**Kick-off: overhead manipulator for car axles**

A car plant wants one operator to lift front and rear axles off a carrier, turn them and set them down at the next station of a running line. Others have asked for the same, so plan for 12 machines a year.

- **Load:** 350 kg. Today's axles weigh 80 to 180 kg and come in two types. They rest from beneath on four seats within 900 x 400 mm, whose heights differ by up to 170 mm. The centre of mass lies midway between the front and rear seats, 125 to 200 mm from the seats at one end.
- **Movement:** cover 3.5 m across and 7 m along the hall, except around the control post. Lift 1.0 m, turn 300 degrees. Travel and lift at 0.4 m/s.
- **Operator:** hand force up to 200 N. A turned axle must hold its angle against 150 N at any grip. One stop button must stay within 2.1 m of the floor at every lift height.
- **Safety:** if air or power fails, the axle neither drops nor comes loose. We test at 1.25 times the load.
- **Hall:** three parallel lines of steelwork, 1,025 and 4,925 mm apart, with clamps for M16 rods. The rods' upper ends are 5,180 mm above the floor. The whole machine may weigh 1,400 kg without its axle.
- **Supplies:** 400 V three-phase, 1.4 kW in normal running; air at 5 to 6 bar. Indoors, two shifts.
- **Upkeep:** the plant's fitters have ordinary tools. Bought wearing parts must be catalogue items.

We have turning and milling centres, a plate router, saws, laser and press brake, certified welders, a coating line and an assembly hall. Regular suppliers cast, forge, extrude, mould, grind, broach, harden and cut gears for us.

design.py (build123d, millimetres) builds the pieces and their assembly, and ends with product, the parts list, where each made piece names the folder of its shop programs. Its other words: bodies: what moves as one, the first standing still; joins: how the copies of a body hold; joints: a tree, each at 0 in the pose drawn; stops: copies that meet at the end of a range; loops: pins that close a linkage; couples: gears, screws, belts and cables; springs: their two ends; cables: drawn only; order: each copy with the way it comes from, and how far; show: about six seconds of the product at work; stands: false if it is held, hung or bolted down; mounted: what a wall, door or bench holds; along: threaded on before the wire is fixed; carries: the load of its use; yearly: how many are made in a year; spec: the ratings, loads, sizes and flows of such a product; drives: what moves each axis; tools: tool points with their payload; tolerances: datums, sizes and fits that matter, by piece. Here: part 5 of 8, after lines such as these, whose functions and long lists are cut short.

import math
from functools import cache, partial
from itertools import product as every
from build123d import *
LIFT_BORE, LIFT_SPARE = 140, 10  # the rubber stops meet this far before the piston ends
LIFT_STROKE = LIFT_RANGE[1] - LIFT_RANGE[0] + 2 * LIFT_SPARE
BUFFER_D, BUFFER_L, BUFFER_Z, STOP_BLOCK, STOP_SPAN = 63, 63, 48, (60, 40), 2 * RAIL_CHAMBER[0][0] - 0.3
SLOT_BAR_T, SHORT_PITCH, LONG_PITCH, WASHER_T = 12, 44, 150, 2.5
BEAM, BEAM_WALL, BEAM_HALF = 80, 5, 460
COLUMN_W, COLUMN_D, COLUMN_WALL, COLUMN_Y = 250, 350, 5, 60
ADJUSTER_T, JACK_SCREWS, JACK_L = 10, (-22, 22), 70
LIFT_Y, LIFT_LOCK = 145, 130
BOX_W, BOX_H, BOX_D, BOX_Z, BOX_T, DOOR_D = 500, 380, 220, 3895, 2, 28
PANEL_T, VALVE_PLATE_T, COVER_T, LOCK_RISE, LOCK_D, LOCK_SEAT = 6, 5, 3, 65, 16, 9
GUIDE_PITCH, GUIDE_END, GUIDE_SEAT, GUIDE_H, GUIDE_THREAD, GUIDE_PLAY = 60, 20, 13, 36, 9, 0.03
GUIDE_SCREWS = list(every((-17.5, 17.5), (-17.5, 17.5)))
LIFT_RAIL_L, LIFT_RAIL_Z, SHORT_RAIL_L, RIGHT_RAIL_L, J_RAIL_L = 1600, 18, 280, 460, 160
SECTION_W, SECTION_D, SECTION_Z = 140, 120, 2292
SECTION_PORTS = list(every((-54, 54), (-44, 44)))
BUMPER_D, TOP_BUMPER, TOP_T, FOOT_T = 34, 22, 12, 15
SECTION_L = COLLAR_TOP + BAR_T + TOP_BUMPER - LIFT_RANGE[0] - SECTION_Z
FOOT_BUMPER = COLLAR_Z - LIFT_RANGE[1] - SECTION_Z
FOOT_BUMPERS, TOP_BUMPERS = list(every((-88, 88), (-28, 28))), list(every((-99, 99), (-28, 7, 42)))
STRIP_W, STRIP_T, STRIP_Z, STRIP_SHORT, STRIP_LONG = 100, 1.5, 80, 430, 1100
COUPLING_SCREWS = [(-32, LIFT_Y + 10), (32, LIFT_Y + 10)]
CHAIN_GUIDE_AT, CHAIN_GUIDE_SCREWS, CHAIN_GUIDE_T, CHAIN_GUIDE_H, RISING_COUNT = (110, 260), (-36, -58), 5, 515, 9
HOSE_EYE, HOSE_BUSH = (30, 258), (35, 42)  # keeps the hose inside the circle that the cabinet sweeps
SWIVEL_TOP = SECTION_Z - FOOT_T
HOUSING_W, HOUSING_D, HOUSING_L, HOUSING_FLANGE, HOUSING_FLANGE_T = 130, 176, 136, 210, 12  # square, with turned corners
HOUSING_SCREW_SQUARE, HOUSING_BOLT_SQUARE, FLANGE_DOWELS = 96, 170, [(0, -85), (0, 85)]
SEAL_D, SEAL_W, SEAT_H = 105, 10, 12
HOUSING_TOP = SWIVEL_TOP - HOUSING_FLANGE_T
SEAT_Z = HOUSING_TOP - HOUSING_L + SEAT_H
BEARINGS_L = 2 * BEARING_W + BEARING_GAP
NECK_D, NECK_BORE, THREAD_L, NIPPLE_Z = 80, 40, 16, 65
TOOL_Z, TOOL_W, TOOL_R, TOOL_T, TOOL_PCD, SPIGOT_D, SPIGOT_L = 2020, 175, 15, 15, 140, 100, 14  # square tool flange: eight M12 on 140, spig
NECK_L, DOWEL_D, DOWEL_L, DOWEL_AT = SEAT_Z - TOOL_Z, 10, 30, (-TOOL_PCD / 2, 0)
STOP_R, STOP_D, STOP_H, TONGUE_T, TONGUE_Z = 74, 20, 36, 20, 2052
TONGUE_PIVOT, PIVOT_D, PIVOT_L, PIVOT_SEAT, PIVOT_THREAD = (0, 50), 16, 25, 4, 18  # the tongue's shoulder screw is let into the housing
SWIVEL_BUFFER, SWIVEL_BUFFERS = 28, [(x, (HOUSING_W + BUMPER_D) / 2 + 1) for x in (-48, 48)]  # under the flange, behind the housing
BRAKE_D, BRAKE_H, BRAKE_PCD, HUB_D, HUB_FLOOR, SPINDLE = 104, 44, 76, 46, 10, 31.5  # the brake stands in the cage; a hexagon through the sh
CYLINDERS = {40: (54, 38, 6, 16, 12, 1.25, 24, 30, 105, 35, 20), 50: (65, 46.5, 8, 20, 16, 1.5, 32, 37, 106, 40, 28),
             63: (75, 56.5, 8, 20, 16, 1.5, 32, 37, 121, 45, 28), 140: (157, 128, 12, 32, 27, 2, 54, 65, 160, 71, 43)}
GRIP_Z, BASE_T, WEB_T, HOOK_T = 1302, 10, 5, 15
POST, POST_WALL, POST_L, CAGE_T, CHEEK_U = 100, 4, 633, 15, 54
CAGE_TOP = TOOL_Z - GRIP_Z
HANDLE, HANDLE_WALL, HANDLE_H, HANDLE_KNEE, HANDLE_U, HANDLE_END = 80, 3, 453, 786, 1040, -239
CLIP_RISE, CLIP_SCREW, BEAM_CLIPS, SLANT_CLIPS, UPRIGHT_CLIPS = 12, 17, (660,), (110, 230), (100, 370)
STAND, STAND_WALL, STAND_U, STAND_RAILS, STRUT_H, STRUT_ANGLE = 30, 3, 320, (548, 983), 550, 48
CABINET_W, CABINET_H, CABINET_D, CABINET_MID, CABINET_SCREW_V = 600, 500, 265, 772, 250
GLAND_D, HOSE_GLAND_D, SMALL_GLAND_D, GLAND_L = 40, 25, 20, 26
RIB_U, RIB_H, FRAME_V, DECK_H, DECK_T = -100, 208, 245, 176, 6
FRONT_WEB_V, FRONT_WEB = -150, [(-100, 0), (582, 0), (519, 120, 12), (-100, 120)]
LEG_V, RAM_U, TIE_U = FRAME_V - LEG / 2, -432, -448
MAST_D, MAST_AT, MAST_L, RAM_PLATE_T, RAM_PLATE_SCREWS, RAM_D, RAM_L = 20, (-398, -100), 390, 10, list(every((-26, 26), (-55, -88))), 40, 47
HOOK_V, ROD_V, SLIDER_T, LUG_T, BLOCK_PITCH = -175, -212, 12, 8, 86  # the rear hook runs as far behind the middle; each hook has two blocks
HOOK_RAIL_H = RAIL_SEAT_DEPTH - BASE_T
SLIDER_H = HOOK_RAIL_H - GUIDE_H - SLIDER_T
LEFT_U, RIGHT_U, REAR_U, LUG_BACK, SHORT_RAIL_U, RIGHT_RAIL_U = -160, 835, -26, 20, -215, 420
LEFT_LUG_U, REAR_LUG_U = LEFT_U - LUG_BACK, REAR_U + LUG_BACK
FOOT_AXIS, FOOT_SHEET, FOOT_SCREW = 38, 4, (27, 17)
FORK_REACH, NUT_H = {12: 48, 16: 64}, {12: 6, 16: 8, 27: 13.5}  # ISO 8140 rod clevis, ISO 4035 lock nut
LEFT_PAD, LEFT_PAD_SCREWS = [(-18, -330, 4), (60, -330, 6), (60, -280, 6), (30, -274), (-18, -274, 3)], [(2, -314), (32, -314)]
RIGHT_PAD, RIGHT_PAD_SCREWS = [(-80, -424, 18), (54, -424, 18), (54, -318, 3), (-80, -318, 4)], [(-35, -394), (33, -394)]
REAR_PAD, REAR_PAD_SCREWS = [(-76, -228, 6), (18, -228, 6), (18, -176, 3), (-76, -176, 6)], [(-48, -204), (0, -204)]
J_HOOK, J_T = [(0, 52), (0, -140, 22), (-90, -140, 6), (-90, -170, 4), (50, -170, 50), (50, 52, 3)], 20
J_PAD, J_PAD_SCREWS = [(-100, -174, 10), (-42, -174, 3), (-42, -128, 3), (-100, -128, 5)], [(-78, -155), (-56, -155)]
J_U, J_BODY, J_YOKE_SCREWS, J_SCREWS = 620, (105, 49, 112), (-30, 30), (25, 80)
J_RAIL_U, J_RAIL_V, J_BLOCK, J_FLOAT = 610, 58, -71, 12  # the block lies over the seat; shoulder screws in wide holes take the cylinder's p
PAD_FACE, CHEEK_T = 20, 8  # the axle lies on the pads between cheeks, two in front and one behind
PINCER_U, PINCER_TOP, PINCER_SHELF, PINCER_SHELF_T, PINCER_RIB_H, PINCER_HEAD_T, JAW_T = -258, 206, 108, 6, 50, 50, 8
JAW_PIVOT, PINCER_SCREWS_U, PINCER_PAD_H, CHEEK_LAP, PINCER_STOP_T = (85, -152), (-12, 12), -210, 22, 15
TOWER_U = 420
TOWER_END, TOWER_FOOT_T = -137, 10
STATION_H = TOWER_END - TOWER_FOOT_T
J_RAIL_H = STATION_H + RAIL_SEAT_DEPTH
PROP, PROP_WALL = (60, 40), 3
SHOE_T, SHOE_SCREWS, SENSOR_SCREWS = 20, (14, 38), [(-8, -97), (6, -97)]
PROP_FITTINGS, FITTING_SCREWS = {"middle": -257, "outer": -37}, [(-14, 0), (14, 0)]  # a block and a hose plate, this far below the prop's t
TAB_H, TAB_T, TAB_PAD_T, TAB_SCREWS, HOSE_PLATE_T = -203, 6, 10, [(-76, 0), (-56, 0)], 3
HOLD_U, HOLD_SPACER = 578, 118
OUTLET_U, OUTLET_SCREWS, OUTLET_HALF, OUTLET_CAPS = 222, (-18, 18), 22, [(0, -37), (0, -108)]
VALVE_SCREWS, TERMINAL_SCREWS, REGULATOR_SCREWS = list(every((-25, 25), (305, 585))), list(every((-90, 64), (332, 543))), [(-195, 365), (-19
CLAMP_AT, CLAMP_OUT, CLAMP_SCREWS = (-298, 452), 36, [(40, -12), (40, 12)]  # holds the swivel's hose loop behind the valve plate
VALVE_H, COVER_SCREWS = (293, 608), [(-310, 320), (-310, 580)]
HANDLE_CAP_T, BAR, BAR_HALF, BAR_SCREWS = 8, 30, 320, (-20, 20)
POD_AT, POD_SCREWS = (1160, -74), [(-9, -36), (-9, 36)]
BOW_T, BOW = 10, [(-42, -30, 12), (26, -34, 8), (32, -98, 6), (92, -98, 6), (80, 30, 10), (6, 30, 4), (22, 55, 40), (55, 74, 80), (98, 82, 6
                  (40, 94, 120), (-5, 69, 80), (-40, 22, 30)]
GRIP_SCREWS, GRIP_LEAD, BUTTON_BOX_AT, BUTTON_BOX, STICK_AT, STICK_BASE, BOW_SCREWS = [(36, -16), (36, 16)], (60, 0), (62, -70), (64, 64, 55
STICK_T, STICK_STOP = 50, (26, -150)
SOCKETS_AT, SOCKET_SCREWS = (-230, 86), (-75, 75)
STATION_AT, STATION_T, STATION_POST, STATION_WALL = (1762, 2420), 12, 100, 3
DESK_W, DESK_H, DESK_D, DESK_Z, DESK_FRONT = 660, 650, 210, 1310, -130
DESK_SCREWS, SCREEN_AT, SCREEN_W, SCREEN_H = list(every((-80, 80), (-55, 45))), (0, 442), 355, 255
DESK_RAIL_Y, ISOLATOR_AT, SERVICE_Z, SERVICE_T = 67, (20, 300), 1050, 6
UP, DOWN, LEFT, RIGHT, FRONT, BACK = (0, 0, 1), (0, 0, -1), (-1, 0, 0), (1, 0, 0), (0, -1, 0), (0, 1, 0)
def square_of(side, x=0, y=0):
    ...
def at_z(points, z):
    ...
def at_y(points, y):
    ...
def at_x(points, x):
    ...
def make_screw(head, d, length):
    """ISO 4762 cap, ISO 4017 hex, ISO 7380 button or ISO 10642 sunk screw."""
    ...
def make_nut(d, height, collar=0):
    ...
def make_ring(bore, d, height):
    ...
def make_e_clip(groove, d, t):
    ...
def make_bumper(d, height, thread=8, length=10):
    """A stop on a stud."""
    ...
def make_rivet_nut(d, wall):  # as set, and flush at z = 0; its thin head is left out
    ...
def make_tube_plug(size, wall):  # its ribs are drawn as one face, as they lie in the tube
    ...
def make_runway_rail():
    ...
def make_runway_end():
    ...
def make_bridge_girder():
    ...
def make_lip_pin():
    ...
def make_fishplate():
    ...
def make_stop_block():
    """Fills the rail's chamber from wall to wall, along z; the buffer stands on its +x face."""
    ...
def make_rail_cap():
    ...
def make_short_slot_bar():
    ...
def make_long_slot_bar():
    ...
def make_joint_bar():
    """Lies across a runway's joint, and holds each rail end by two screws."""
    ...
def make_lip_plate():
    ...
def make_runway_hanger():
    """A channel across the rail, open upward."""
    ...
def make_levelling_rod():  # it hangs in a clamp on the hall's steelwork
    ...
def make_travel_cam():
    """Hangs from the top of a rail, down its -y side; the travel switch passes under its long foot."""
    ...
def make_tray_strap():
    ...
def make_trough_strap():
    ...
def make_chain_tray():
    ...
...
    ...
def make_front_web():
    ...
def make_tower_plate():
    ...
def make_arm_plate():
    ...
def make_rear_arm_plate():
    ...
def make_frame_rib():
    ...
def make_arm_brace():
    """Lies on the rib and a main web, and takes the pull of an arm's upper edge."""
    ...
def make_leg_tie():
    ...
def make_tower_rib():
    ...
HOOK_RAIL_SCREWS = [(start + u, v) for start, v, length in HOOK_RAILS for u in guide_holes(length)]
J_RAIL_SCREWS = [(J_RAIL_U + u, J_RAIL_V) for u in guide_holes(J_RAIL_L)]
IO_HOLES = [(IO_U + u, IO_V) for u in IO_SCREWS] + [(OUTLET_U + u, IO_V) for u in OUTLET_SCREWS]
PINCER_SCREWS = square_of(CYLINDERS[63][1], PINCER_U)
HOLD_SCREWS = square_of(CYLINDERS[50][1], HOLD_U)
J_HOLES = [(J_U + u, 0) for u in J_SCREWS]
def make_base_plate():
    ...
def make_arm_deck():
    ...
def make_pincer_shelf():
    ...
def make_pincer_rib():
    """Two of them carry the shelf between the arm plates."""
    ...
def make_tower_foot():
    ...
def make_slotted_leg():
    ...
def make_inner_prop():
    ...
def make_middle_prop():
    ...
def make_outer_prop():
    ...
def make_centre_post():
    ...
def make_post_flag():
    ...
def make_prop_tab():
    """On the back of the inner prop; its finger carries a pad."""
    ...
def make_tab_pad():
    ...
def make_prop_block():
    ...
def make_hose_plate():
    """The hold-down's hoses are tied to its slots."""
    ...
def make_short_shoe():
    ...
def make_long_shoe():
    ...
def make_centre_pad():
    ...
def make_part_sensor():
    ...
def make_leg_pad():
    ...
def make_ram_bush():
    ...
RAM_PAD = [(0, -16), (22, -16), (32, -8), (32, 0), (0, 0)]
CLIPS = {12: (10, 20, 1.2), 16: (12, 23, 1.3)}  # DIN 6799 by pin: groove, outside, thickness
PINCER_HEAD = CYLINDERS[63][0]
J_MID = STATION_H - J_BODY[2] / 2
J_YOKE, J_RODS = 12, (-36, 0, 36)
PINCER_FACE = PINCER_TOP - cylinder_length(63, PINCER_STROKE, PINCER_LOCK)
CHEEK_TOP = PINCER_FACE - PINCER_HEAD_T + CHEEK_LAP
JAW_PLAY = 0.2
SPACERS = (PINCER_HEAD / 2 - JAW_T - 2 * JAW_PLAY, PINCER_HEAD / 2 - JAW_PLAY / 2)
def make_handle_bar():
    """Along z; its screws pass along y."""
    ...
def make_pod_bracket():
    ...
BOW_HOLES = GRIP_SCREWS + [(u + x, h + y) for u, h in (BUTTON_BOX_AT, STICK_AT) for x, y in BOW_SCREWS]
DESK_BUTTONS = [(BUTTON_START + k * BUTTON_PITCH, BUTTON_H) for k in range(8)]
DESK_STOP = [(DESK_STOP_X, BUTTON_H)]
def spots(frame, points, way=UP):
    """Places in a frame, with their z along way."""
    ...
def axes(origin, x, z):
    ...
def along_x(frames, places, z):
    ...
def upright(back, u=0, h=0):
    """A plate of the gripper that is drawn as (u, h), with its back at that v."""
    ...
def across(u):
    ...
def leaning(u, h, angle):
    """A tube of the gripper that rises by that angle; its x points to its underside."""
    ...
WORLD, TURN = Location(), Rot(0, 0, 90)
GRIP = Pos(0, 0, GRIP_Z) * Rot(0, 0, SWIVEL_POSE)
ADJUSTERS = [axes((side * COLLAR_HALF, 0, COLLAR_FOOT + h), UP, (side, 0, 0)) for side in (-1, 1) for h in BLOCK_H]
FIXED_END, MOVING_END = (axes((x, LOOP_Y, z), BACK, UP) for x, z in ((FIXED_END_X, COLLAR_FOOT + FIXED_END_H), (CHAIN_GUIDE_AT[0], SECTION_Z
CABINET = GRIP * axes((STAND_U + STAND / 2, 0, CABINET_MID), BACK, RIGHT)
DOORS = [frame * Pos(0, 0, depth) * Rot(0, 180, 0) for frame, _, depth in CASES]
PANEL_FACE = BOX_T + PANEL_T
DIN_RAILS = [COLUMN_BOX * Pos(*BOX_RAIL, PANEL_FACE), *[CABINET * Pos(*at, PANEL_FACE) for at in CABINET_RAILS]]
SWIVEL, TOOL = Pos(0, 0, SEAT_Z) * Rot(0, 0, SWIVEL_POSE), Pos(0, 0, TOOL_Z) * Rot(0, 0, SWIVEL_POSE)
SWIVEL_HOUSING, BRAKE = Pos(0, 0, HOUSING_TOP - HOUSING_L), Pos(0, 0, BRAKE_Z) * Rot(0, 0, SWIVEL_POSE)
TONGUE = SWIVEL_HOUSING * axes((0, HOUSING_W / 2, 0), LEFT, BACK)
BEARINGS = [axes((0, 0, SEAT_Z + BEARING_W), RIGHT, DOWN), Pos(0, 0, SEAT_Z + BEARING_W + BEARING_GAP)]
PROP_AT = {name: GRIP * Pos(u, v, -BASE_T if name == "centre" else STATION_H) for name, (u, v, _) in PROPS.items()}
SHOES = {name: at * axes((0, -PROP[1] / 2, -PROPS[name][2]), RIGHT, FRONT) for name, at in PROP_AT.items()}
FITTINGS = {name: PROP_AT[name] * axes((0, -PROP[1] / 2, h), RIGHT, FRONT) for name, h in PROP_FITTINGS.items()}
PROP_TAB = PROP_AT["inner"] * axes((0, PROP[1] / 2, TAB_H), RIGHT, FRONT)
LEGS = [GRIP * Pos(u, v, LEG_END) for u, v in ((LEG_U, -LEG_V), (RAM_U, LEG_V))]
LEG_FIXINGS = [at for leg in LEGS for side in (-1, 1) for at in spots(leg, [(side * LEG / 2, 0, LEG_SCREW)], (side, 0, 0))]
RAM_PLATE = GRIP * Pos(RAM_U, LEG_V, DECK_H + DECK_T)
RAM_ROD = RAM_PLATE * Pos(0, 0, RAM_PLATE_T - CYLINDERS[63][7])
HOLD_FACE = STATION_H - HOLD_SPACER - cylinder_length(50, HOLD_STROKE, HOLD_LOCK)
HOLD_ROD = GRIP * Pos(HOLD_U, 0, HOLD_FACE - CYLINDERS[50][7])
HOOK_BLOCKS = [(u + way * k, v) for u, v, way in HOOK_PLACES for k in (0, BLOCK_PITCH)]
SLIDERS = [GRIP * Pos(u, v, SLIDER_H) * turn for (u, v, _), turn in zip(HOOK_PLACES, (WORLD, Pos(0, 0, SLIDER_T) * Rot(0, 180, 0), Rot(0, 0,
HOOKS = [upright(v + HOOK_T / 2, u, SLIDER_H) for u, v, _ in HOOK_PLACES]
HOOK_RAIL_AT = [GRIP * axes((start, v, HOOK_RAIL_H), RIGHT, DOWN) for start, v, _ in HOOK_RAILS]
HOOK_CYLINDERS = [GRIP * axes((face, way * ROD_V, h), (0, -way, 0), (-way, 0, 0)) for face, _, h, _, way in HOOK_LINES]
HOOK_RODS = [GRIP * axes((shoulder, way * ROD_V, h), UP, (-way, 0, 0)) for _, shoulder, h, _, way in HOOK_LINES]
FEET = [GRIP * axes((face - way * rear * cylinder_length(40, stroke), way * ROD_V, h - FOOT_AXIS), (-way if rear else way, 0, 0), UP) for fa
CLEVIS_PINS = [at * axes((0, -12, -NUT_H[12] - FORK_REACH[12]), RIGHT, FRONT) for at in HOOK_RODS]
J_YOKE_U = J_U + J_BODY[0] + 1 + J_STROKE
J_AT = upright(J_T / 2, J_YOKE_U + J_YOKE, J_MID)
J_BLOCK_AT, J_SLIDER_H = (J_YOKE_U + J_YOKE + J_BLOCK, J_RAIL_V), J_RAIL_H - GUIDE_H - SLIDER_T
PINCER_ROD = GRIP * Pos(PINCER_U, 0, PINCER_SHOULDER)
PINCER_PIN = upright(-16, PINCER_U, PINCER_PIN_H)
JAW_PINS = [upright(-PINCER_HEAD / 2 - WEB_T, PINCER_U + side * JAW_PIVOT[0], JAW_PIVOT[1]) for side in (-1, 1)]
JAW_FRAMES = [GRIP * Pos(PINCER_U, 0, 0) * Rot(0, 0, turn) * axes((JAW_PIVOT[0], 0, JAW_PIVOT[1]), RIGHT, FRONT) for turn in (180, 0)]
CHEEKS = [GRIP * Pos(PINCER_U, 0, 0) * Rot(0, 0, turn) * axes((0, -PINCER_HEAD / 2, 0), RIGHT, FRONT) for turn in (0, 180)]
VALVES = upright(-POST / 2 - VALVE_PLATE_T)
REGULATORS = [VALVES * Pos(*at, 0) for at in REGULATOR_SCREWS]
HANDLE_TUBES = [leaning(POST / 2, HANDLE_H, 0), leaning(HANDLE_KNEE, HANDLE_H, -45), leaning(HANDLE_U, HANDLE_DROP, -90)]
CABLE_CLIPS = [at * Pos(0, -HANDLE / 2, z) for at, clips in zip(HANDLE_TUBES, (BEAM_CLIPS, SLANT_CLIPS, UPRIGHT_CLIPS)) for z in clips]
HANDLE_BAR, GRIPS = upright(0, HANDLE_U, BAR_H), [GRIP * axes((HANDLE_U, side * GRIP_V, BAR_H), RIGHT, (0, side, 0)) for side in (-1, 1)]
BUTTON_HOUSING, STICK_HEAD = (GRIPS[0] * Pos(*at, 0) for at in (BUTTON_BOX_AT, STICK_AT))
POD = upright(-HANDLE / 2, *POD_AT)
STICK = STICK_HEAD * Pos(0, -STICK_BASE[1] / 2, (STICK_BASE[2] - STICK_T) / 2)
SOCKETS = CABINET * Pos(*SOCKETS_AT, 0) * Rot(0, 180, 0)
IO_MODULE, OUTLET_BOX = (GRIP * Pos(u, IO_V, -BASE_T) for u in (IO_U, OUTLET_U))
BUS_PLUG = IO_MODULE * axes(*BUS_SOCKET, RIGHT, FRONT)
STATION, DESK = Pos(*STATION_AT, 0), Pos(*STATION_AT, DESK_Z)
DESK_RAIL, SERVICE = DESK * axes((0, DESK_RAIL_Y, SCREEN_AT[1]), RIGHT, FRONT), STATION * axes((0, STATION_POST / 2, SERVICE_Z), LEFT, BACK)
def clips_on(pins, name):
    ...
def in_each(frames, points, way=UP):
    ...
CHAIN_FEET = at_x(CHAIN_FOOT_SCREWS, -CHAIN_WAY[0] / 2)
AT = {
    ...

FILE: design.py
    "Strip screw": spots(WORLD, [(0, -SECTION_D / 2 - STRIP_T, SECTION_Z + h) for h in STRIP_SCREWS], FRONT),
    "Stop plate": [Pos(0, 0, SECTION_Z + SECTION_L)],
    "Foot plate": [Pos(0, 0, SWIVEL_TOP)],
    "Section screw": spots(WORLD, at_z(SECTION_PORTS, SWIVEL_TOP), DOWN) + spots(WORLD, at_z(SECTION_PORTS, SECTION_Z + SECTION_L + TOP_T)),
    "Top bumper": spots(WORLD, at_z(TOP_BUMPERS, SECTION_Z + SECTION_L), DOWN),
    "Foot bumper": spots(WORLD, at_z(FOOT_BUMPERS, SECTION_Z)),
    "Hose bush": [Pos(*HOSE_EYE, SWIVEL_TOP)],
    "Rod coupling": [Pos(0, LIFT_Y, SWIVEL_TOP)],
    "Lift rod nut": spots(WORLD, [(0, LIFT_Y, LIFT_SHOULDER - COUPLING_THREAD)], DOWN),
    "Coupling screw": spots(WORLD, at_z(COUPLING_SCREWS, SWIVEL_TOP - 15), DOWN),
    "Chain guide": [Pos(*CHAIN_GUIDE_AT, SECTION_Z)],
    "Guide screw": spots(WORLD, at_z(CHAIN_SCREWS, SECTION_Z + CHAIN_GUIDE_T)),
    "Chain bracket": [MOVING_END],
    "Chain bracket screw": spots(MOVING_END, CHAIN_FEET, RIGHT),
    "Swivel housing": [SWIVEL_HOUSING],
    "Housing flange": [Pos(0, 0, HOUSING_TOP)],
    "Housing screw, thread lock": spots(WORLD, at_z(HOUSING_SCREWS, SWIVEL_TOP)),
    "Housing bolt": spots(WORLD, at_z(HOUSING_BOLTS, SECTION_Z)),
    "Shaft seal": [Pos(0, 0, SEAT_Z - SEAT_H)],
    "Bearing cup": BEARINGS,
    "Bearing cone": BEARINGS,
    "Grease nipple": spots(SWIVEL_HOUSING, [(-HOUSING_W / 2, 0, NIPPLE_Z)], LEFT) + along_x(ADJUSTERS, [0], ADJUSTER_T),
    "Swivel shaft": [SWIVEL],
    "Tool flange": [TOOL],
    "Tool dowel": [TOOL * Pos(*DOWEL_AT, TOOL_T - DOWEL_L), *[Pos(*at, HOUSING_TOP) for at in FLANGE_DOWELS]],
    "Locknut": [SWIVEL * Pos(0, 0, BEARINGS_L)],
    "Stop pin": [TOOL * Pos(STOP_R, 0, TOOL_T)],
    "Tool screw": spots(TOOL, at_z(TOOL_BOLTS, TOOL_T + WASHER_T)),
    "Tool washer": spots(TOOL, at_z(TOOL_BOLTS, TOOL_T)),
    "Stop tongue": [TONGUE],
    "Tongue screw": spots(TONGUE, at_z([TONGUE_PIVOT], PIVOT_L - PIVOT_SEAT)),
    "Swivel buffer": spots(WORLD, at_z(SWIVEL_BUFFERS, HOUSING_TOP), DOWN),
    "Swivel brake": [BRAKE],
    "Brake hub": [Pos(0, 0, BRAKE_Z)],
    "Brake screw": spots(BRAKE, at_z(BRAKE_SCREWS, BRAKE_H)),
    "Brake spindle": [Pos(0, 0, BRAKE_Z + HUB_FLOOR)],
    # Gripper frame
    "Base plate": [GRIP * Pos(0, 0, -BASE_T)],
    "Gripper post": [GRIP],
    "Cage floor": [GRIP * Pos(0, 0, POST_L)],
    "Cage cheek": [across(u) * Pos(0, POST_L + CAGE_T, 0) for u in (-CHEEK_U - 8, CHEEK_U)],
    "Cage flange": [GRIP * Pos(0, 0, CAGE_TOP - CAGE_T)],
    "Main web": [upright(-POST / 2), upright(POST / 2 + WEB_T)],
    "Front web": [upright(FRONT_WEB_V)],
    "Frame rib": [across(RIB_U - WEB_T)],
    "Arm plate": [upright(-FRAME_V)],
    "Rear arm plate": [upright(FRAME_V + WEB_T)],
    "Arm brace": [GRIP * Pos(0, 0, RIB_H), GRIP * Pos(0, 0, RIB_H + WEB_T) * Rot(180, 0, 0)],
    "Slotted leg": LEGS,
    "Leg tie": [across(TIE_U)],
    "Arm deck": [GRIP * Pos(0, 0, DECK_H)],
    "Pincer shelf": [GRIP * Pos(0, 0, PINCER_TOP)],
    "Pincer rib": [across(PINCER_U - PINCER_SHELF / 2), across(PINCER_U + PINCER_SHELF / 2 - WEB_T)],
    "Handle beam": HANDLE_TUBES[:1],
    "Handle slant": HANDLE_TUBES[1:2],
    "Handle upright": HANDLE_TUBES[2:],
    "Handle cap": [GRIP * Pos(HANDLE_U, 0, HANDLE_END - HANDLE_CAP_T)],
    "Tower rib": [across(TOWER_U - WEB_T)],
    "Tower plate": [upright(-HANDLE / 2), upright(HANDLE / 2 + WEB_T)],
    "Tower foot": [GRIP * Pos(0, 0, STATION_H)],
    "Inner prop": [PROP_AT["inner"]],
    "Middle prop": [PROP_AT["middle"]],
    "Outer prop": [PROP_AT["outer"]],
    "Centre post": [PROP_AT["centre"]],
    "Post flag": [SHOES["centre"] * Pos(0, 0, -PROP[1] - WEB_T)],
    "Prop tab": [PROP_TAB * Pos(0, 0, -TAB_T)],
    "Stand stub": [leaning(STAND_U, HANDLE_H + HANDLE / 2, 90)],
    "Stand rail": [GRIP * axes((STAND_U, 0, h), RIGHT, BACK) for h in STAND_RAILS],
    "Stand upright": [leaning(STAND_U, STAND_RAILS[0] + STAND / 2, 90)],
    "Stand strut": [leaning(POST / 2, STRUT_H, STRUT_ANGLE)],
    "Stand plug": [GRIP * axes((STAND_U, side * CABINET_W / 2, h), RIGHT, (0, side, 0)) for side in (-1, 1) for h in STAND_RAILS],
    "Handle bar": [HANDLE_BAR],
    "Handle screw": spots(HANDLE_BAR, [(0, -BAR / 2, v) for v in BAR_SCREWS], FRONT),
    "Pod bracket": [POD],
    # Shoes and pads
    "Short shoe": [SHOES["inner"]],
    "Long shoe": [SHOES["middle"], SHOES["outer"]],
    "Centre pad": [SHOES["centre"]],
    "Tab pad": [PROP_TAB],
    "Tab screw": spots(PROP_TAB, at_z(TAB_SCREWS, TAB_PAD_T)),
    "Prop block": [FITTINGS["middle"]],
    "Hose plate": [FITTINGS["outer"]],
    "Hose plate screw": spots(FITTINGS["outer"], at_z(FITTING_SCREWS, HOSE_PLATE_T)),
    "Shoe rivet nut": in_each(SHOES.values(), [(0, h, 0) for h in SHOE_SCREWS]) + in_each(FITTINGS.values(), at_z(FITTING_SCREWS, 0)),
    "Shoe screw, thread lock": in_each(SHOES.values(), [(0, h, SHOE_T) for h in SHOE_SCREWS]) + spots(FITTINGS["middle"], at_z(FITTING_SCREWS, SHOE_T)),
    "Part sensor": [HOOKS[2] * Pos(0, 0, HOOK_T)],
    "Sensor screw": spots(HOOKS[2], at_z(SENSOR_SCREWS, HOOK_T + 16)),
    "Leg pad": LEGS[:1],
    "Ram bush": LEGS[1:],
    "Leg screw": LEG_FIXINGS[:2],
    "Bush screw": LEG_FIXINGS[2:],
    # Locating ram and hold-down
    "Ram plate": [RAM_PLATE],
    "Ram cylinder": [RAM_PLATE * Pos(0, 0, RAM_PLATE_T)],
    "Ram rod": [RAM_ROD],
    "Ram screw": spots(RAM_PLATE, at_z(square_of(CYLINDERS[63][1]), 0), DOWN),
    "Ram plate screw": spots(RAM_PLATE, at_z(RAM_PLATE_SCREWS, RAM_PLATE_T)),
    "Rod nut": [at * Rot(180, 0, 0) for at in (RAM_ROD, HOLD_ROD, PINCER_ROD)],
    "Ram": [RAM_ROD * Pos(0, 0, -NUT_H[16])],
    "Ram pad": [RAM_ROD * Pos(0, 0, -NUT_H[16] - RAM_L)],
    "Ram pad screw": spots(RAM_ROD, [(0, 0, RAM_PAD[0][1] - NUT_H[16] - RAM_L)], DOWN),
    "Hose mast": [GRIP * Pos(*MAST_AT, DECK_H + DECK_T)],
    "Mast screw": spots(GRIP, [(*MAST_AT, DECK_H)], DOWN),
    "Hold-down spacer": [GRIP * Pos(HOLD_U, 0, STATION_H)],
    "Hold-down cylinder": [GRIP * Pos(HOLD_U, 0, HOLD_FACE) * Rot(0, 0, 180)],
    "Hold-down rod": [HOLD_ROD],
    "Hold-down screw": spots(GRIP, at_z(HOLD_SCREWS, TOWER_END)),
    "Hold-down pad": [HOLD_ROD * Pos(0, 0, -NUT_H[16])],
    # Sliding hooks
    "Left hook rail": HOOK_RAIL_AT[:1],
    "Right hook rail": HOOK_RAIL_AT[1:2],
    "Rear hook rail": HOOK_RAIL_AT[2:],
    "J hook rail": [GRIP * axes((J_RAIL_U, J_RAIL_V, J_RAIL_H), RIGHT, DOWN)],
    "Hook rail screw": spots(GRIP, at_z(HOOK_RAIL_SCREWS, HOOK_RAIL_H - GUIDE_SEAT) + at_z(J_RAIL_SCREWS, J_RAIL_H - GUIDE_SEAT), DOWN),
    "Hook block": [GRIP * axes(at, RIGHT, DOWN) for at in at_z(HOOK_BLOCKS, HOOK_RAIL_H) + at_z([J_BLOCK_AT], J_RAIL_H)],
    "Hook slider": SLIDERS,
    "Slider screw": in_each([GRIP * Pos(*at) for at in at_z(HOOK_BLOCKS, SLIDER_H) + at_z([J_BLOCK_AT], J_SLIDER_H)], at_z(GUIDE_SCREWS, 0), DOWN),
    "Long lug": [upright(ROD_V + LUG_T / 2, LEFT_LUG_U, SLIDER_H + SLIDER_T)],
    "Short lug": [upright(v + LUG_T / 2, u, SLIDER_H + SLIDER_T) for u, v in ((RIGHT_U, ROD_V), (REAR_LUG_U, -ROD_V))],
    "Left hook": HOOKS[:1],
    "Right hook": HOOKS[1:2],
    "Rear hook": HOOKS[2:],
    "Hook cheek": [HOOKS[2] * Pos(0, 0, -WEB_T)],
    "Left pad": HOOKS[:1],
    "Right pad": HOOKS[1:2],
    "Rear pad": HOOKS[2:],
    "Pad screw, thread lock": [at for frame, screws, t in zip([*HOOKS, J_AT], (LEFT_PAD_SCREWS, RIGHT_PAD_SCREWS, REAR_PAD_SCREWS, J_PAD_SCREWS), (*3 * [HOOK_T], J_T)) for at in spots(frame, at_z(screws, t + PAD_FACE))],
    "Left cylinder": HOOK_CYLINDERS[:1],
    "Left rod": HOOK_RODS[:1],
    "Right cylinder": HOOK_CYLINDERS[1:2],
    "Right rod": HOOK_RODS[1:2],
    "Rear cylinder": HOOK_CYLINDERS[2:],
    "Rear rod": HOOK_RODS[2:],
    "Cylinder foot": FEET,
    "Cylinder screw": in_each(FEET, at_x(square_of(CYLINDERS[40][1], 0, FOOT_AXIS), FOOT_SHEET), RIGHT),
    "Foot screw": in_each(FEET, [(FOOT_SCREW[0], k * FOOT_SCREW[1], FOOT_SHEET) for k in (-1, 1)]),
    "Clevis nut": [at * Rot(180, 0, 0) for at in HOOK_RODS],
    "Hook clevis": [at * Pos(0, 0, -NUT_H[12]) for at in HOOK_RODS],
    "Clevis pin": CLEVIS_PINS,
    "Pin clip": clips_on(CLEVIS_PINS, "clevis") + clips_on(JAW_PINS, "jaw"),
    # J hook
    "Guided cylinder": [GRIP * Pos(J_U, 0, J_MID)],
    "Guided yoke": [GRIP * Pos(J_YOKE_U, 0, J_MID)],
    "Guided screw": spots(GRIP, at_z(J_HOLES, TOWER_END)),
    "J hook": [J_AT],
    "J slider": [GRIP * Pos(J_YOKE_U + J_YOKE, 0, J_SLIDER_H)],
    "J screw": spots(J_AT, [(50, h, J_T / 2) for h in J_YOKE_SCREWS], RIGHT),
    "J pad": [J_AT],
    # Pincer
    "Pincer cylinder": [GRIP * Pos(PINCER_U, 0, PINCER_FACE)],
    "Pincer rod": [PINCER_ROD],
    "Shelf screw": spots(GRIP, at_z(PINCER_SCREWS, PINCER_TOP + PINCER_SHELF_T)),
    "Pincer head": [GRIP * Pos(PINCER_U, 0, PINCER_FACE - PINCER_HEAD_T)],
    "Pincer screw": spots(GRIP, at_z(PINCER_SCREWS, PINCER_FACE - PINCER_HEAD_T), DOWN),
    "Pincer cheek": CHEEKS,
    "Cheek screw": in_each(CHEEKS, [(u, CHEEK_TOP - CHEEK_LAP / 2, WEB_T) for u in PINCER_SCREWS_U]),
    "Vee screw": spots(CHEEKS[1], [(u, PINCER_PAD_H, WEB_T) for u in PINCER_SCREWS_U]),
    "Pincer pad": [GRIP * Pos(PINCER_U, 0, PINCER_PAD_H)],
    "Pincer stop": [CHEEKS[0] * Pos(0, PINCER_PAD_H, WEB_T)],
    "Pincer stop screw": spots(CHEEKS[0], [(u, PINCER_PAD_H, WEB_T + PINCER_STOP_T) for u in PINCER_SCREWS_U]),
    "Pincer clevis": [PINCER_ROD * Pos(0, 0, -NUT_H[16])],
    "Pincer pin": [PINCER_PIN],
    "Pincer clip": clips_on([PINCER_PIN * TURN], "pincer"),
    "Pincer jaw": [at * Pos(0, 0, JAW_PLAY / 2) for at in JAW_FRAMES],
    "Jaw pin": JAW_PINS,
    "Short spacer": [at * Pos(0, 0, PINCER_HEAD / 2 - SPACERS[0]) for at in JAW_FRAMES],
    "Long spacer": [at * Pos(0, 0, -PINCER_HEAD / 2) for at in JAW_FRAMES],
    # Valves, cabinet and controls
    "Valve plate": [upright(-POST / 2)],
    "Post rivet nut": spots(VALVES, at_z(VALVE_SCREWS, -VALVE_PLATE_T)),
    "Valve plate screw": spots(VALVES, at_z(VALVE_SCREWS, 0)),
    "Valve terminal": [VALVES],
    "Terminal screw": spots(VALVES, at_z(TERMINAL_SCREWS, 15)),
    "Clamp regulator": REGULATORS,
    "Valve cover": [GRIP * Pos(0, -POST / 2 - VALVE_PLATE_T, 0)],
    "Cover screw": spots(VALVES, at_z(COVER_SCREWS, COVER_T)),
    "Conduit clamp": [VALVES * Pos(*CLAMP_AT, -VALVE_PLATE_T)],
    "Clamp screw": spots(VALVES * Pos(*CLAMP_AT, 0), at_z(CLAMP_SCREWS, 0)),
    "IO module": [IO_MODULE],
    "Bus plug": [BUS_PLUG],
    "Outlet box": [OUTLET_BOX],
    "Outlet cap": spots(OUTLET_BOX, at_y(OUTLET_CAPS, -OUTLET_HALF), FRONT),

    "IO screw": spots(GRIP, at_z(IO_HOLES, 0)),
    "Cabinet": [CABINET],
    "Cabinet door": DOORS[1:],
    "Cabinet panel": [CABINET * Pos(0, 0, BOX_T)],
    "Cabinet rivet nut": spots(CABINET, at_z(CABINET_SCREWS, 0)),
    "Cabinet screw": spots(CABINET, at_z(CABINET_SCREWS, PANEL_FACE)),
    "Socket strip": [SOCKETS],
    "Socket screw": spots(SOCKETS, [(0, y, 5) for y in SOCKET_SCREWS]),
    "Safety controller": [DIN_RAILS[1] * Pos(-110, 0, 0)],
    "Remote IO": [DIN_RAILS[1] * Pos(60, 0, 0)],
    "Fuse module": [DIN_RAILS[2] * Pos(-125, 0, 0)],
    "Cabinet terminals": [DIN_RAILS[2] * Pos(45, 0, 0)],
    "Cable clip": CABLE_CLIPS,
    "Clip rivet nut": in_each(CABLE_CLIPS, [(CLIP_SCREW, 0, 0)], FRONT),
    "Clip screw": in_each(CABLE_CLIPS, [(CLIP_SCREW, -4, 0)], FRONT),
    "Operating grip": GRIPS,
    "Control pod": [POD],
    "Pod screw": spots(POD, at_z(POD_SCREWS, WEB_T)),
    "Lift knob": [POD * Pos(40, 0, 0)],
    "Stick bracket": [GRIPS[0] * Pos(0, 0, -BOW_T)],
    "Button box": [BUTTON_HOUSING],
    "Joystick base": [STICK_HEAD],
    "Travel grip": [STICK],
    "Stick screw": spots(GRIPS[0], at_z(BOW_HOLES, -BOW_T), DOWN),
    "Emergency stop": spots(POD, [(84, -12, -40)], RIGHT) + spots(DESK, at_y(DESK_STOP, DESK_FRONT), FRONT) + spots(STICK, at_z([STICK_STOP], 0), DOWN),
    # Operator panel
    "Station foot": [STATION],
    "Station post": [STATION * Pos(0, 0, STATION_T)],
    "Station head": [DESK * Pos(0, 0, -STATION_T)],
    "Service plate": [SERVICE],
    "Filter regulator": [SERVICE * Pos(0, 0, SERVICE_T)],
    "Operator panel": [DESK],
    "Operator door": [DESK],
    "Touch screen": [DESK * axes(*at_y([SCREEN_AT], DESK_FRONT), RIGHT, FRONT)],
    "Desk screw": spots(DESK, at_z(DESK_SCREWS, -STATION_T), DOWN),
    "Push button": spots(DESK, at_y(DESK_BUTTONS, DESK_FRONT), FRONT) + [BUTTON_HOUSING * Pos(0, 0, BUTTON_BOX[2])],
    "Main switch": spots(DESK, at_x([ISOLATOR_AT], DESK_W / 2), RIGHT),
    "Panel rail": [DESK_RAIL],
    "Power supply": [DESK_RAIL * Pos(-100, 0, 0)],
    "Circuit breaker": [DESK_RAIL * Pos(-28, 0, 0)],
    "Safety relay": [DESK_RAIL * Pos(35, 0, 0)],
    "Panel terminals": [DESK_RAIL * Pos(97, 0, 0)],
}

if __name__ == "__main__":
    assembly = Compound(children=[
        *[at * make_runway_rail() for at in AT["Runway rail"]],  # Runway rail
        *[at * make_runway_end() for at in AT["Runway end"]],  # Runway end
        *[at * make_fishplate() for at in AT["Fishplate"]],  # Fishplate
        *[at * make_screw("hex", 12, 130) for at in AT["Splice bolt"]],  # Splice bolt
        *[at * make_nut(12, 10.8, 3.6) for at in AT["Splice nut"]],  # Splice nut
        *[at * make_lip_pin() for at in AT["Lip pin"]],  # Lip pin
        *[at * make_runway_hanger() for at in AT["Runway hanger"]],  # Runway hanger
        *[at * make_levelling_rod() for at in AT["Levelling rod"]],  # Levelling rod
        *[at * make_nut(16, 14.8) for at in AT["Levelling nut"]],  # Levelling nut
        *[at * make_short_slot_bar() for at in AT["Short slot bar"]],  # Short slot bar
        *[at * make_joint_bar() for at in AT["Joint bar"]],  # Joint bar
        *[at * make_ring(13, 24, WASHER_T) for at in AT["Joint washer"]],  # Joint washer
        *[at * make_screw("cap", 12, 25) for at in AT["Hanger screw, thread lock"]],  # Hanger screw, thread lock
        *[at * make_rail_cap() for at in AT["Rail cap"]],  # Rail cap
        *[at * make_screw("button", 8, 20) for at in AT["Cap screw"]],  # Cap screw
        *[at * make_stop_block() for at in AT["Stop block"]],  # Stop block
        *[at * make_bumper(BUFFER_D, BUFFER_L, 10, 12) for at in AT["Rail buffer"]],  # Rail buffer
        *[at * make_screw("hex", 12, 120) for at in AT["Buffer bolt"]],  # Buffer bolt
        *[at * make_nut(12, 10.8, 3.6) for at in AT["Buffer nut"]],  # Buffer nut
        *[at * make_travel_cam() for at in AT["Travel cam"]],  # Travel cam
        *[at * make_screw("cap", 12, 20) for at in AT["Cam screw, thread lock"]],  # Cam screw, thread lock
        *[at * make_trough_strap() for at in AT["Trough strap"]],  # Trough strap
        *[at * make_screw("cap", 12, 25) for at in AT["Strap screw, thread lock"]],  # Strap screw, thread lock
        *[at * make_chain_trough() for at in AT["Chain trough"]],  # Chain trough
        *[at * make_screw("button", 6, 10) for at in AT["Trough screw"]],  # Trough screw
        *[at * make_mains_inlet() for at in AT["Mains inlet"]],  # Mains inlet
        *[at * make_screw("button", 6, 12) for at in AT["Inlet screw"]],  # Inlet screw
        *[at * make_chain_end("floor") for at in AT["Chain anchor"]],  # Chain anchor
        *[at * make_screw("button", 6, 12) for at in AT["Anchor screw"]],  # Anchor screw
        *[at * make_trolley(True) for at in AT["Bridge trolley"]],  # Bridge trolley
        *[at * make_trolley(False) for at in AT["Floating trolley"]],  # Floating trolley
        *[at * make_trolley_hat() for at in AT["Trolley hat"]],  # Trolley hat
        *[at * make_screw("hex", 20, 40) for at in AT["Hat bolt, thread lock"]],  # Hat bolt, thread lock
        *[at * make_bridge_girder() for at in AT["Bridge girder"]],  # Bridge girder
        *[at * make_long_slot_bar() for at in AT["Long slot bar"]],  # Long slot bar
        *[at * make_end_carriage() for at in AT["End carriage"]],  # End carriage
        *[at * make_hat_packer() for at in AT["Hat packer"]],  # Hat packer
        *[at * make_end_tie() for at in AT["End tie"]],  # End tie
        *[at * make_screw("cap", 12, 40) for at in AT["Hat screw"]],  # Hat screw
        *[at * make_tray_strap() for at in AT["Tray strap"]],  # Tray strap
        *[at * make_chain_driver() for at in AT["Chain driver"]],  # Chain driver
        *[at * make_chain_end("floor") for at in AT["Runway chain"]],  # Runway chain
        *[at * make_screw("cap", 6, 16) for at in AT["Driver screw"]],  # Driver screw
        *[at * make_chain_tray() for at in AT["Chain tray"]],  # Chain tray
        *[at * make_tray_splice() for at in AT["Tray splice"]],  # Tray splice
        *[at * make_screw("button", 6, 10) for at in AT["Tray screw, thread lock"]],  # Tray screw, thread lock
        *[at * make_lip_plate() for at in AT["Lip plate"]],  # Lip plate
        *[at * make_box_carrier() for at in AT["Box carrier"]],  # Box carrier
        *[at * make_screw("cap", 12, 40) for at in AT["Carrier screw"]],  # Carrier screw
        *[at * make_supply_box() for at in AT["Supply box"]],  # Supply box
        *[at * make_inverter_box() for at in AT["Inverter box"]],  # Inverter box
        *[at * make_screw("cap", 10, 30) for at in AT["Hanging screw"]],  # Hanging screw
        *[at * make_box_bracket() for at in AT["Box bracket"]],  # Box bracket
        *[at * make_screw("cap", 12, 25) for at in AT["Stay bolt"]],  # Stay bolt
        *[at * make_screw("cap", 8, 16) for at in AT["Stay screw"]],  # Stay screw
        *[at * make_inverter_plug() for at in AT["Inverter plug"]],  # Inverter plug
        *[at * make_screw("cap", 5, 16) for at in AT["Inverter plug screw"]],  # Inverter plug screw
        *[at * make_vessel_holder() for at in AT["Vessel holder"]],  # Vessel holder
        *[at * make_screw("cap", 10, 16) for at in AT["Holder screw"]],  # Holder screw
        *[at * make_air_vessel() for at in AT["Air vessel"]],  # Air vessel
        *[at * make_screw("button", 8, 16) for at in AT["Vessel screw"]],  # Vessel screw
        *[at * make_drive_base() for at in AT["Drive base"]],  # Drive base
        *[at * make_screw("cap", 8, 20) for at in AT["Base screw, thread lock"]],  # Base screw, thread lock
        *[at * make_drive_rocker() for at in AT["Drive rocker"]],  # Drive rocker
        *[at * make_rocker_pin() for at in AT["Rocker pin"]],  # Rocker pin
        *[at * make_e_clip(*CLIPS[16]) for at in AT["Rocker clip"]],  # Rocker clip
        *[at * make_drive_spring() for at in AT["Drive spring"]],  # Drive spring
        *[at * make_screw("hex", 10, 130) for at in AT["Spring bolt"]],  # Spring bolt
        *[at * make_nut(10, 8.4, 3) for at in AT["Spring nut"]],  # Spring nut
        *[at * make_gearmotor() for at in AT["Gearmotor"]],  # Gearmotor
        *[at * make_gearmotor_shaft() for at in AT["Gearmotor shaft"]],  # Gearmotor shaft
        *[at * make_screw("cap", 8, 20) for at in AT["Motor screw"]],  # Motor screw
        *[at * make_drive_wheel() for at in AT["Drive wheel"]],  # Drive wheel
        *[at * make_ring(8.4, 32, 3) for at in AT["Wheel washer"]],  # Wheel washer
        *[at * make_screw("cap", 8, 20) for at in AT["Wheel screw, thread lock"]],  # Wheel screw, thread lock
        *[at * make_travel_switch() for at in AT["Travel switch"]],  # Travel switch
        *[at * make_screw("cap", 5, 35) for at in AT["Switch screw"]],  # Switch screw
        *[at * make_trolley(True) for at in AT["Carriage trolley"]],  # Carriage trolley
        *[at * make_left_side_beam() for at in AT["Left side beam"]],  # Left side beam
        *[at * make_right_side_beam() for at in AT["Right side beam"]],  # Right side beam
        *[at * make_cross_beam() for at in AT["Cross beam"]],  # Cross beam
        *[at * make_carriage_ear() for at in AT["Carriage ear"]],  # Carriage ear
        *[at * make_head_plate() for at in AT["Head plate"]],  # Head plate
        *[at * make_drive_shelf() for at in AT["Drive shelf"]],  # Drive shelf
        *[at * make_beam_sleeve() for at in AT["Beam sleeve"]],  # Beam sleeve
        *[at * make_screw("hex", 20, 120) for at in AT["Carriage bolt"]],  # Carriage bolt
        *[at * make_tube_plug(BEAM, BEAM_WALL) for at in AT["Beam plug"]],  # Beam plug
        *[at * make_tank_bracket() for at in AT["Tank bracket"]],  # Tank bracket
        *[at * make_rivet_nut(8, BEAM_WALL) for at in AT["Beam rivet nut"]],  # Beam rivet nut
        *[at * make_screw("cap", 8, 20) for at in AT["Bracket screw"]],  # Bracket screw
        *[at * make_air_reservoir() for at in AT["Air reservoir"]],  # Air reservoir
        *[at * make_tank_band() for at in AT["Tank band"]],  # Tank band
        *[at * make_screw("cap", 8, 16) for at in AT["Tank screw"]],  # Tank screw
        *[at * make_chain_arm() for at in AT["Chain arm"]],  # Chain arm
        *[at * make_screw("cap", 8, 20) for at in AT["Arm screw"]],  # Arm screw
        *[at * make_plug_plate() for at in AT["Plug plate"]],  # Plug plate
        *[at * make_screw("cap", 6, 10) for at in AT["Plate screw"]],  # Plate screw
        *[at * make_plug_block() for at in AT["Plug block"]],  # Plug block
        *[at * make_screw("cap", 4, 50) for at in AT["Plug screw"]],  # Plug screw
        *[at * make_line_plug() for at in AT["Line plug"]],  # Line plug
        *[at * make_line_plug() for at in AT["Driver plug"]],  # Driver plug
        *[at * make_chain_head() for at in AT["Chain head"]],  # Chain head
        *[at * make_chain_link(False) for at in AT["Inner link"]],  # Inner link
        *[at * make_chain_link(True) for at in AT["Outer link"]],  # Outer link
        *[at * make_screw("cap", 6, 16) for at in AT["Chain screw"]],  # Chain screw
        *[at * make_junction_box() for at in AT["Junction box"]],  # Junction box
        *[at * make_line_filter() for at in AT["Line filter"]],  # Line filter
        *[at * make_rivet_nut(6, BEAM_WALL) for at in AT["Junction rivet nut"]],  # Junction rivet nut
        *[at * make_screw("cap", 6, 16) for at in AT["Junction screw"]],  # Junction screw
        *[at * make_outer_column() for at in AT["Outer column"]],  # Outer column
        *[at * make_column_flange() for at in AT["Column flange"]],  # Column flange
        *[at * make_column_gusset() for at in AT["Column gusset"]],  # Column gusset
        *[at * make_column_bar() for at in AT["Column bar"]],  # Column bar
        *[at * make_screw("hex", 12, 30) for at in AT["Head bolt, thread lock"]],  # Head bolt, thread lock
        *[at * make_left_collar_side() for at in AT["Left collar side"]],  # Left collar side
        *[at * make_right_collar_side() for at in AT["Right collar side"]],  # Right collar side
        *[at * make_collar_front() for at in AT["Collar front"]],  # Collar front
        *[at * make_collar_band() for at in AT["Collar band"]],  # Collar band
        *[at * make_collar_back() for at in AT["Collar back"]],  # Collar back
        *[at * make_collar_floor() for at in AT["Collar floor"]],  # Collar floor
        *[at * make_screw("cap", 10, 35) for at in AT["Collar screw"]],  # Collar screw
        *[at * make_screw("cap", 12, 45) for at in AT["Floor screw"]],  # Floor screw
        *[at * make_screw("cap", 12, 40) for at in AT["Bar screw"]],  # Bar screw
        *[at * make_grease_hatch() for at in AT["Grease hatch"]],  # Grease hatch
        *[at * make_upper_lid() for at in AT["Upper lid"]],  # Upper lid
        *[at * make_lower_lid() for at in AT["Lower lid"]],  # Lower lid
        *[at * make_screw("button", 8, 16) for at in AT["Lid screw"]],  # Lid screw
        *[at * make_screw("button", 6, 12) for at in AT["Hatch screw"]],  # Hatch screw
        *[at * make_guide_block() for at in AT["Lift block"]],  # Lift block
        *[at * make_adjuster_plate() for at in AT["Adjuster plate"]],  # Adjuster plate
        *[at * make_screw("cap", 6, 65) for at in AT["Block screw"]],  # Block screw
        *[at * make_screw("hex", 8, JACK_L) for at in AT["Jack screw"]],  # Jack screw
        *[at * make_nut(8, 6.8) for at in AT["Jack nut"]],  # Jack nut
        *[at * make_cylinder(LIFT_BORE, LIFT_STROKE, LIFT_LOCK) for at in AT["Lift cylinder"]],  # Lift cylinder
        *[at * make_piston_rod(LIFT_BORE, LIFT_STROKE, LIFT_LOCK) for at in AT["Lift rod"]],  # Lift rod
        *[at * make_port_fitting(27, 50) for at in AT["Burst valve"]],  # Burst valve
        *[at * make_port_fitting(26, 45) for at in AT["Silencer"]],  # Silencer
        *[at * make_screw("cap", 12, 40) for at in AT["Lift screw"]],  # Lift screw
        *[at * make_chain_spacer() for at in AT["Chain spacer"]],  # Chain spacer
        *[at * make_chain_end("side") for at in AT["Lift chain"]],  # Lift chain
        *[at * make_screw("cap", 6, 45) for at in AT["Spacer screw"]],  # Spacer screw
        *[at * make_column_box() for at in AT["Column box"]],  # Column box
        *[at * make_box_backplate() for at in AT["Box backplate"]],  # Box backplate
        *[at * make_column_door() for at in AT["Column door"]],  # Column door
        *[at * make_box_panel() for at in AT["Box panel"]],  # Box panel
        *[at * make_rivet_nut(8, COLUMN_WALL) for at in AT["Column rivet nut"]],  # Column rivet nut
        *[at * make_screw("cap", 8, 30) for at in AT["Box screw"]],  # Box screw
        *[at * make_door_lock() for at in AT["Door lock"]],  # Door lock
        *[at * make_gland(GLAND_D, 34) for at in AT["Conduit gland"]],  # Conduit gland
        *[at * make_gland_nut(GLAND_D) for at in AT["Conduit nut"]],  # Conduit nut
        *[at * make_gland(SMALL_GLAND_D, 12) for at in AT["Cable gland"]],  # Cable gland
        *[at * make_gland_nut(SMALL_GLAND_D) for at in AT["Gland nut"]],  # Gland nut
        *[at * make_blind_plug(SMALL_GLAND_D) for at in AT["Blind plug"]],  # Blind plug
        *[at * make_gland(HOSE_GLAND_D, 16) for at in AT["Hose gland"]],  # Hose gland
        *[at * make_gland_nut(HOSE_GLAND_D) for at in AT["Hose gland nut"]],  # Hose gland nut
        *[at * make_bulkhead_silencer() for at in AT["Exhaust silencer"]],  # Exhaust silencer
        *[at * make_din_rail(DIN_L) for at in AT["DIN rail"]],  # DIN rail
        *[at * make_screw("button", 5, 6) for at in AT["DIN screw"]],  # DIN screw
        *[at * make_din_module(160, 70, 48, 16) for at in AT["Column terminals"]],  # Column terminals
        *[at * make_din_module(60, 100, 70, 5) for at in AT["Column IO"]],  # Column IO
        *[at * make_air_unit(100, 64, 56, True) for at in AT["Balance regulator"]],  # Balance regulator
        *[at * make_air_unit(70, 50, 30, True) for at in AT["Check valve"]],  # Check valve
        *[at * make_screw("cap", 5, 10) for at in AT["Air unit screw"]],  # Air unit screw
        *[at * make_sliding_section() for at in AT["Sliding section"]],  # Sliding section
        *[at * make_guide_rail(LIFT_RAIL_L) for at in AT["Lift rail"]],  # Lift rail
        *[at * make_screw("cap", 6, 25) for at in AT["Lift rail screw"]],  # Lift rail screw
        *[at * make_short_strip() for at in AT["Short strip"]],  # Short strip
        *[at * make_long_strip() for at in AT["Long strip"]],  # Long strip
        *[at * make_screw("button", 5, 8) for at in AT["Strip screw"]],  # Strip screw
        *[at * make_stop_plate() for at in AT["Stop plate"]],  # Stop plate
        *[at * make_foot_plate() for at in AT["Foot plate"]],  # Foot plate
        *[at * make_screw("sunk", 12, 50) for at in AT["Section screw"]],  # Section screw
        *[at * make_bumper(BUMPER_D, TOP_BUMPER) for at in AT["Top bumper"]],  # Top bumper
        *[at * make_bumper(BUMPER_D, FOOT_BUMPER) for at in AT["Foot bumper"]],  # Foot bumper
        *[at * make_ring(HOSE_BUSH[0], HOSE_BUSH[1] + 0.08, FOOT_T) for at in AT["Hose bush"]],  # Hose bush
        *[at * make_rod_coupling() for at in AT["Rod coupling"]],  # Rod coupling
        *[at * make_nut(27, NUT_H[27]) for at in AT["Lift rod nut"]],  # Lift rod nut
        *[at * make_screw("cap", 10, 30) for at in AT["Coupling screw"]],  # Coupling screw
        *[at * make_chain_guide() for at in AT["Chain guide"]],  # Chain guide
        *[at * make_screw("cap", 8, 20) for at in AT["Guide screw"]],  # Guide screw
        *[at * make_chain_end("side", True) for at in AT["Chain bracket"]],  # Chain bracket
        *[at * make_screw("cap", 6, 20) for at in AT["Chain bracket screw"]],  # Chain bracket screw
        *[at * make_swivel_housing() for at in AT["Swivel housing"]],  # Swivel housing
        *[at * make_housing_flange() for at in AT["Housing flange"]],  # Housing flange
        *[at * make_screw("sunk", 12, 35) for at in AT["Housing screw, thread lock"]],  # Housing screw, thread lock
        *[at * make_screw("cap", 12, 30) for at in AT["Housing bolt"]],  # Housing bolt
        *[at * make_ring(NECK_D, SEAL_D + 0.3, SEAL_W) for at in AT["Shaft seal"]],  # Shaft seal
        *[at * make_bearing_cup() for at in AT["Bearing cup"]],  # Bearing cup
        *[at * make_bearing_cone() for at in AT["Bearing cone"]],  # Bearing cone
        *[at * make_grease_nipple() for at in AT["Grease nipple"]],  # Grease nipple
        *[at * make_swivel_shaft() for at in AT["Swivel shaft"]],  # Swivel shaft
        *[at * make_tool_flange() for at in AT["Tool flange"]],  # Tool flange
        *[at * make_tool_dowel() for at in AT["Tool dowel"]],  # Tool dowel
        *[at * make_locknut() for at in AT["Locknut"]],  # Locknut
        *[at * make_bumper(STOP_D, STOP_H, 12, 15) for at in AT["Stop pin"]],  # Stop pin
        *[at * make_screw("cap", 12, 30) for at in AT["Tool screw"]],  # Tool screw
        *[at * make_ring(13, 24, WASHER_T) for at in AT["Tool washer"]],  # Tool washer
        *[at * make_stop_tongue() for at in AT["Stop tongue"]],  # Stop tongue
        *[at * make_tongue_screw() for at in AT["Tongue screw"]],  # Tongue screw
        *[at * make_bumper(BUMPER_D, SWIVEL_BUFFER) for at in AT["Swivel buffer"]],  # Swivel buffer
        *[at * make_swivel_brake() for at in AT["Swivel brake"]],  # Swivel brake
        *[at * make_brake_hub() for at in AT["Brake hub"]],  # Brake hub
        *[at * make_screw("cap", 6, 55) for at in AT["Brake screw"]],  # Brake screw
        *[at * make_brake_spindle() for at in AT["Brake spindle"]],  # Brake spindle
        *[at * make_base_plate() for at in AT["Base plate"]],  # Base plate
        *[at * make_gripper_post() for at in AT["Gripper post"]],  # Gripper post
        *[at * make_cage_floor() for at in AT["Cage floor"]],  # Cage floor
        *[at * make_cage_cheek() for at in AT["Cage cheek"]],  # Cage cheek
        *[at * make_cage_flange() for at in AT["Cage flange"]],  # Cage flange
        *[at * make_main_web() for at in AT["Main web"]],  # Main web
        *[at * make_front_web() for at in AT["Front web"]],  # Front web
        *[at * make_frame_rib() for at in AT["Frame rib"]],  # Frame rib
        *[at * make_arm_plate() for at in AT["Arm plate"]],  # Arm plate
        *[at * make_rear_arm_plate() for at in AT["Rear arm plate"]],  # Rear arm plate
        *[at * make_arm_brace() for at in AT["Arm brace"]],  # Arm brace
        *[at * make_slotted_leg() for at in AT["Slotted leg"]],  # Slotted leg
        *[at * make_leg_tie() for at in AT["Leg tie"]],  # Leg tie
        *[at * make_arm_deck() for at in AT["Arm deck"]],  # Arm deck
        *[at * make_pincer_shelf() for at in AT["Pincer shelf"]],  # Pincer shelf
        *[at * make_pincer_rib() for at in AT["Pincer rib"]],  # Pincer rib
        *[at * make_handle_beam() for at in AT["Handle beam"]],  # Handle beam
        *[at * make_handle_slant() for at in AT["Handle slant"]],  # Handle slant
        *[at * make_handle_upright() for at in AT["Handle upright"]],  # Handle upright
        *[at * make_handle_cap() for at in AT["Handle cap"]],  # Handle cap
        *[at * make_tower_rib() for at in AT["Tower rib"]],  # Tower rib
        *[at * make_tower_plate() for at in AT["Tower plate"]],  # Tower plate
        *[at * make_tower_foot() for at in AT["Tower foot"]],  # Tower foot
        *[at * make_inner_prop() for at in AT["Inner prop"]],  # Inner prop
        *[at * make_middle_prop() for at in AT["Middle prop"]],  # Middle prop
        *[at * make_outer_prop() for at in AT["Outer prop"]],  # Outer prop
        *[at * make_centre_post() for at in AT["Centre post"]],  # Centre post
        *[at * make_post_flag() for at in AT["Post flag"]],  # Post flag
        *[at * make_prop_tab() for at in AT["Prop tab"]],  # Prop tab
        *[at * make_stand_stub() for at in AT["Stand stub"]],  # Stand stub
        *[at * make_stand_rail() for at in AT["Stand rail"]],  # Stand rail
        *[at * make_stand_upright() for at in AT["Stand upright"]],  # Stand upright
        *[at * make_stand_strut() for at in AT["Stand strut"]],  # Stand strut
        *[at * make_tube_plug(STAND, STAND_WALL) for at in AT["Stand plug"]],  # Stand plug
        *[at * make_handle_bar() for at in AT["Handle bar"]],  # Handle bar
        *[at * make_screw("cap", 8, 40) for at in AT["Handle screw"]],  # Handle screw
        *[at * make_pod_bracket() for at in AT["Pod bracket"]],  # Pod bracket
        *[at * make_short_shoe() for at in AT["Short shoe"]],  # Short shoe
        *[at * make_long_shoe() for at in AT["Long shoe"]],  # Long shoe
        *[at * make_centre_pad() for at in AT["Centre pad"]],  # Centre pad
        *[at * make_tab_pad() for at in AT["Tab pad"]],  # Tab pad
        *[at * make_screw("sunk", 5, 16) for at in AT["Tab screw"]],  # Tab screw
        *[at * make_prop_block() for at in AT["Prop block"]],  # Prop block
        *[at * make_hose_plate() for at in AT["Hose plate"]],  # Hose plate
        *[at * make_screw("button", 6, 16) for at in AT["Hose plate screw"]],  # Hose plate screw
        *[at * make_rivet_nut(6, PROP_WALL) for at in AT["Shoe rivet nut"]],  # Shoe rivet nut
        *[at * make_screw("sunk", 6, 30) for at in AT["Shoe screw, thread lock"]],  # Shoe screw, thread lock
        *[at * make_part_sensor() for at in AT["Part sensor"]],  # Part sensor
        *[at * make_screw("cap", 4, 25) for at in AT["Sensor screw"]],  # Sensor screw
        *[at * make_leg_pad() for at in AT["Leg pad"]],  # Leg pad
        *[at * make_ram_bush() for at in AT["Ram bush"]],  # Ram bush
        *[at * make_screw("button", 4, 16) for at in AT["Leg screw"]],  # Leg screw
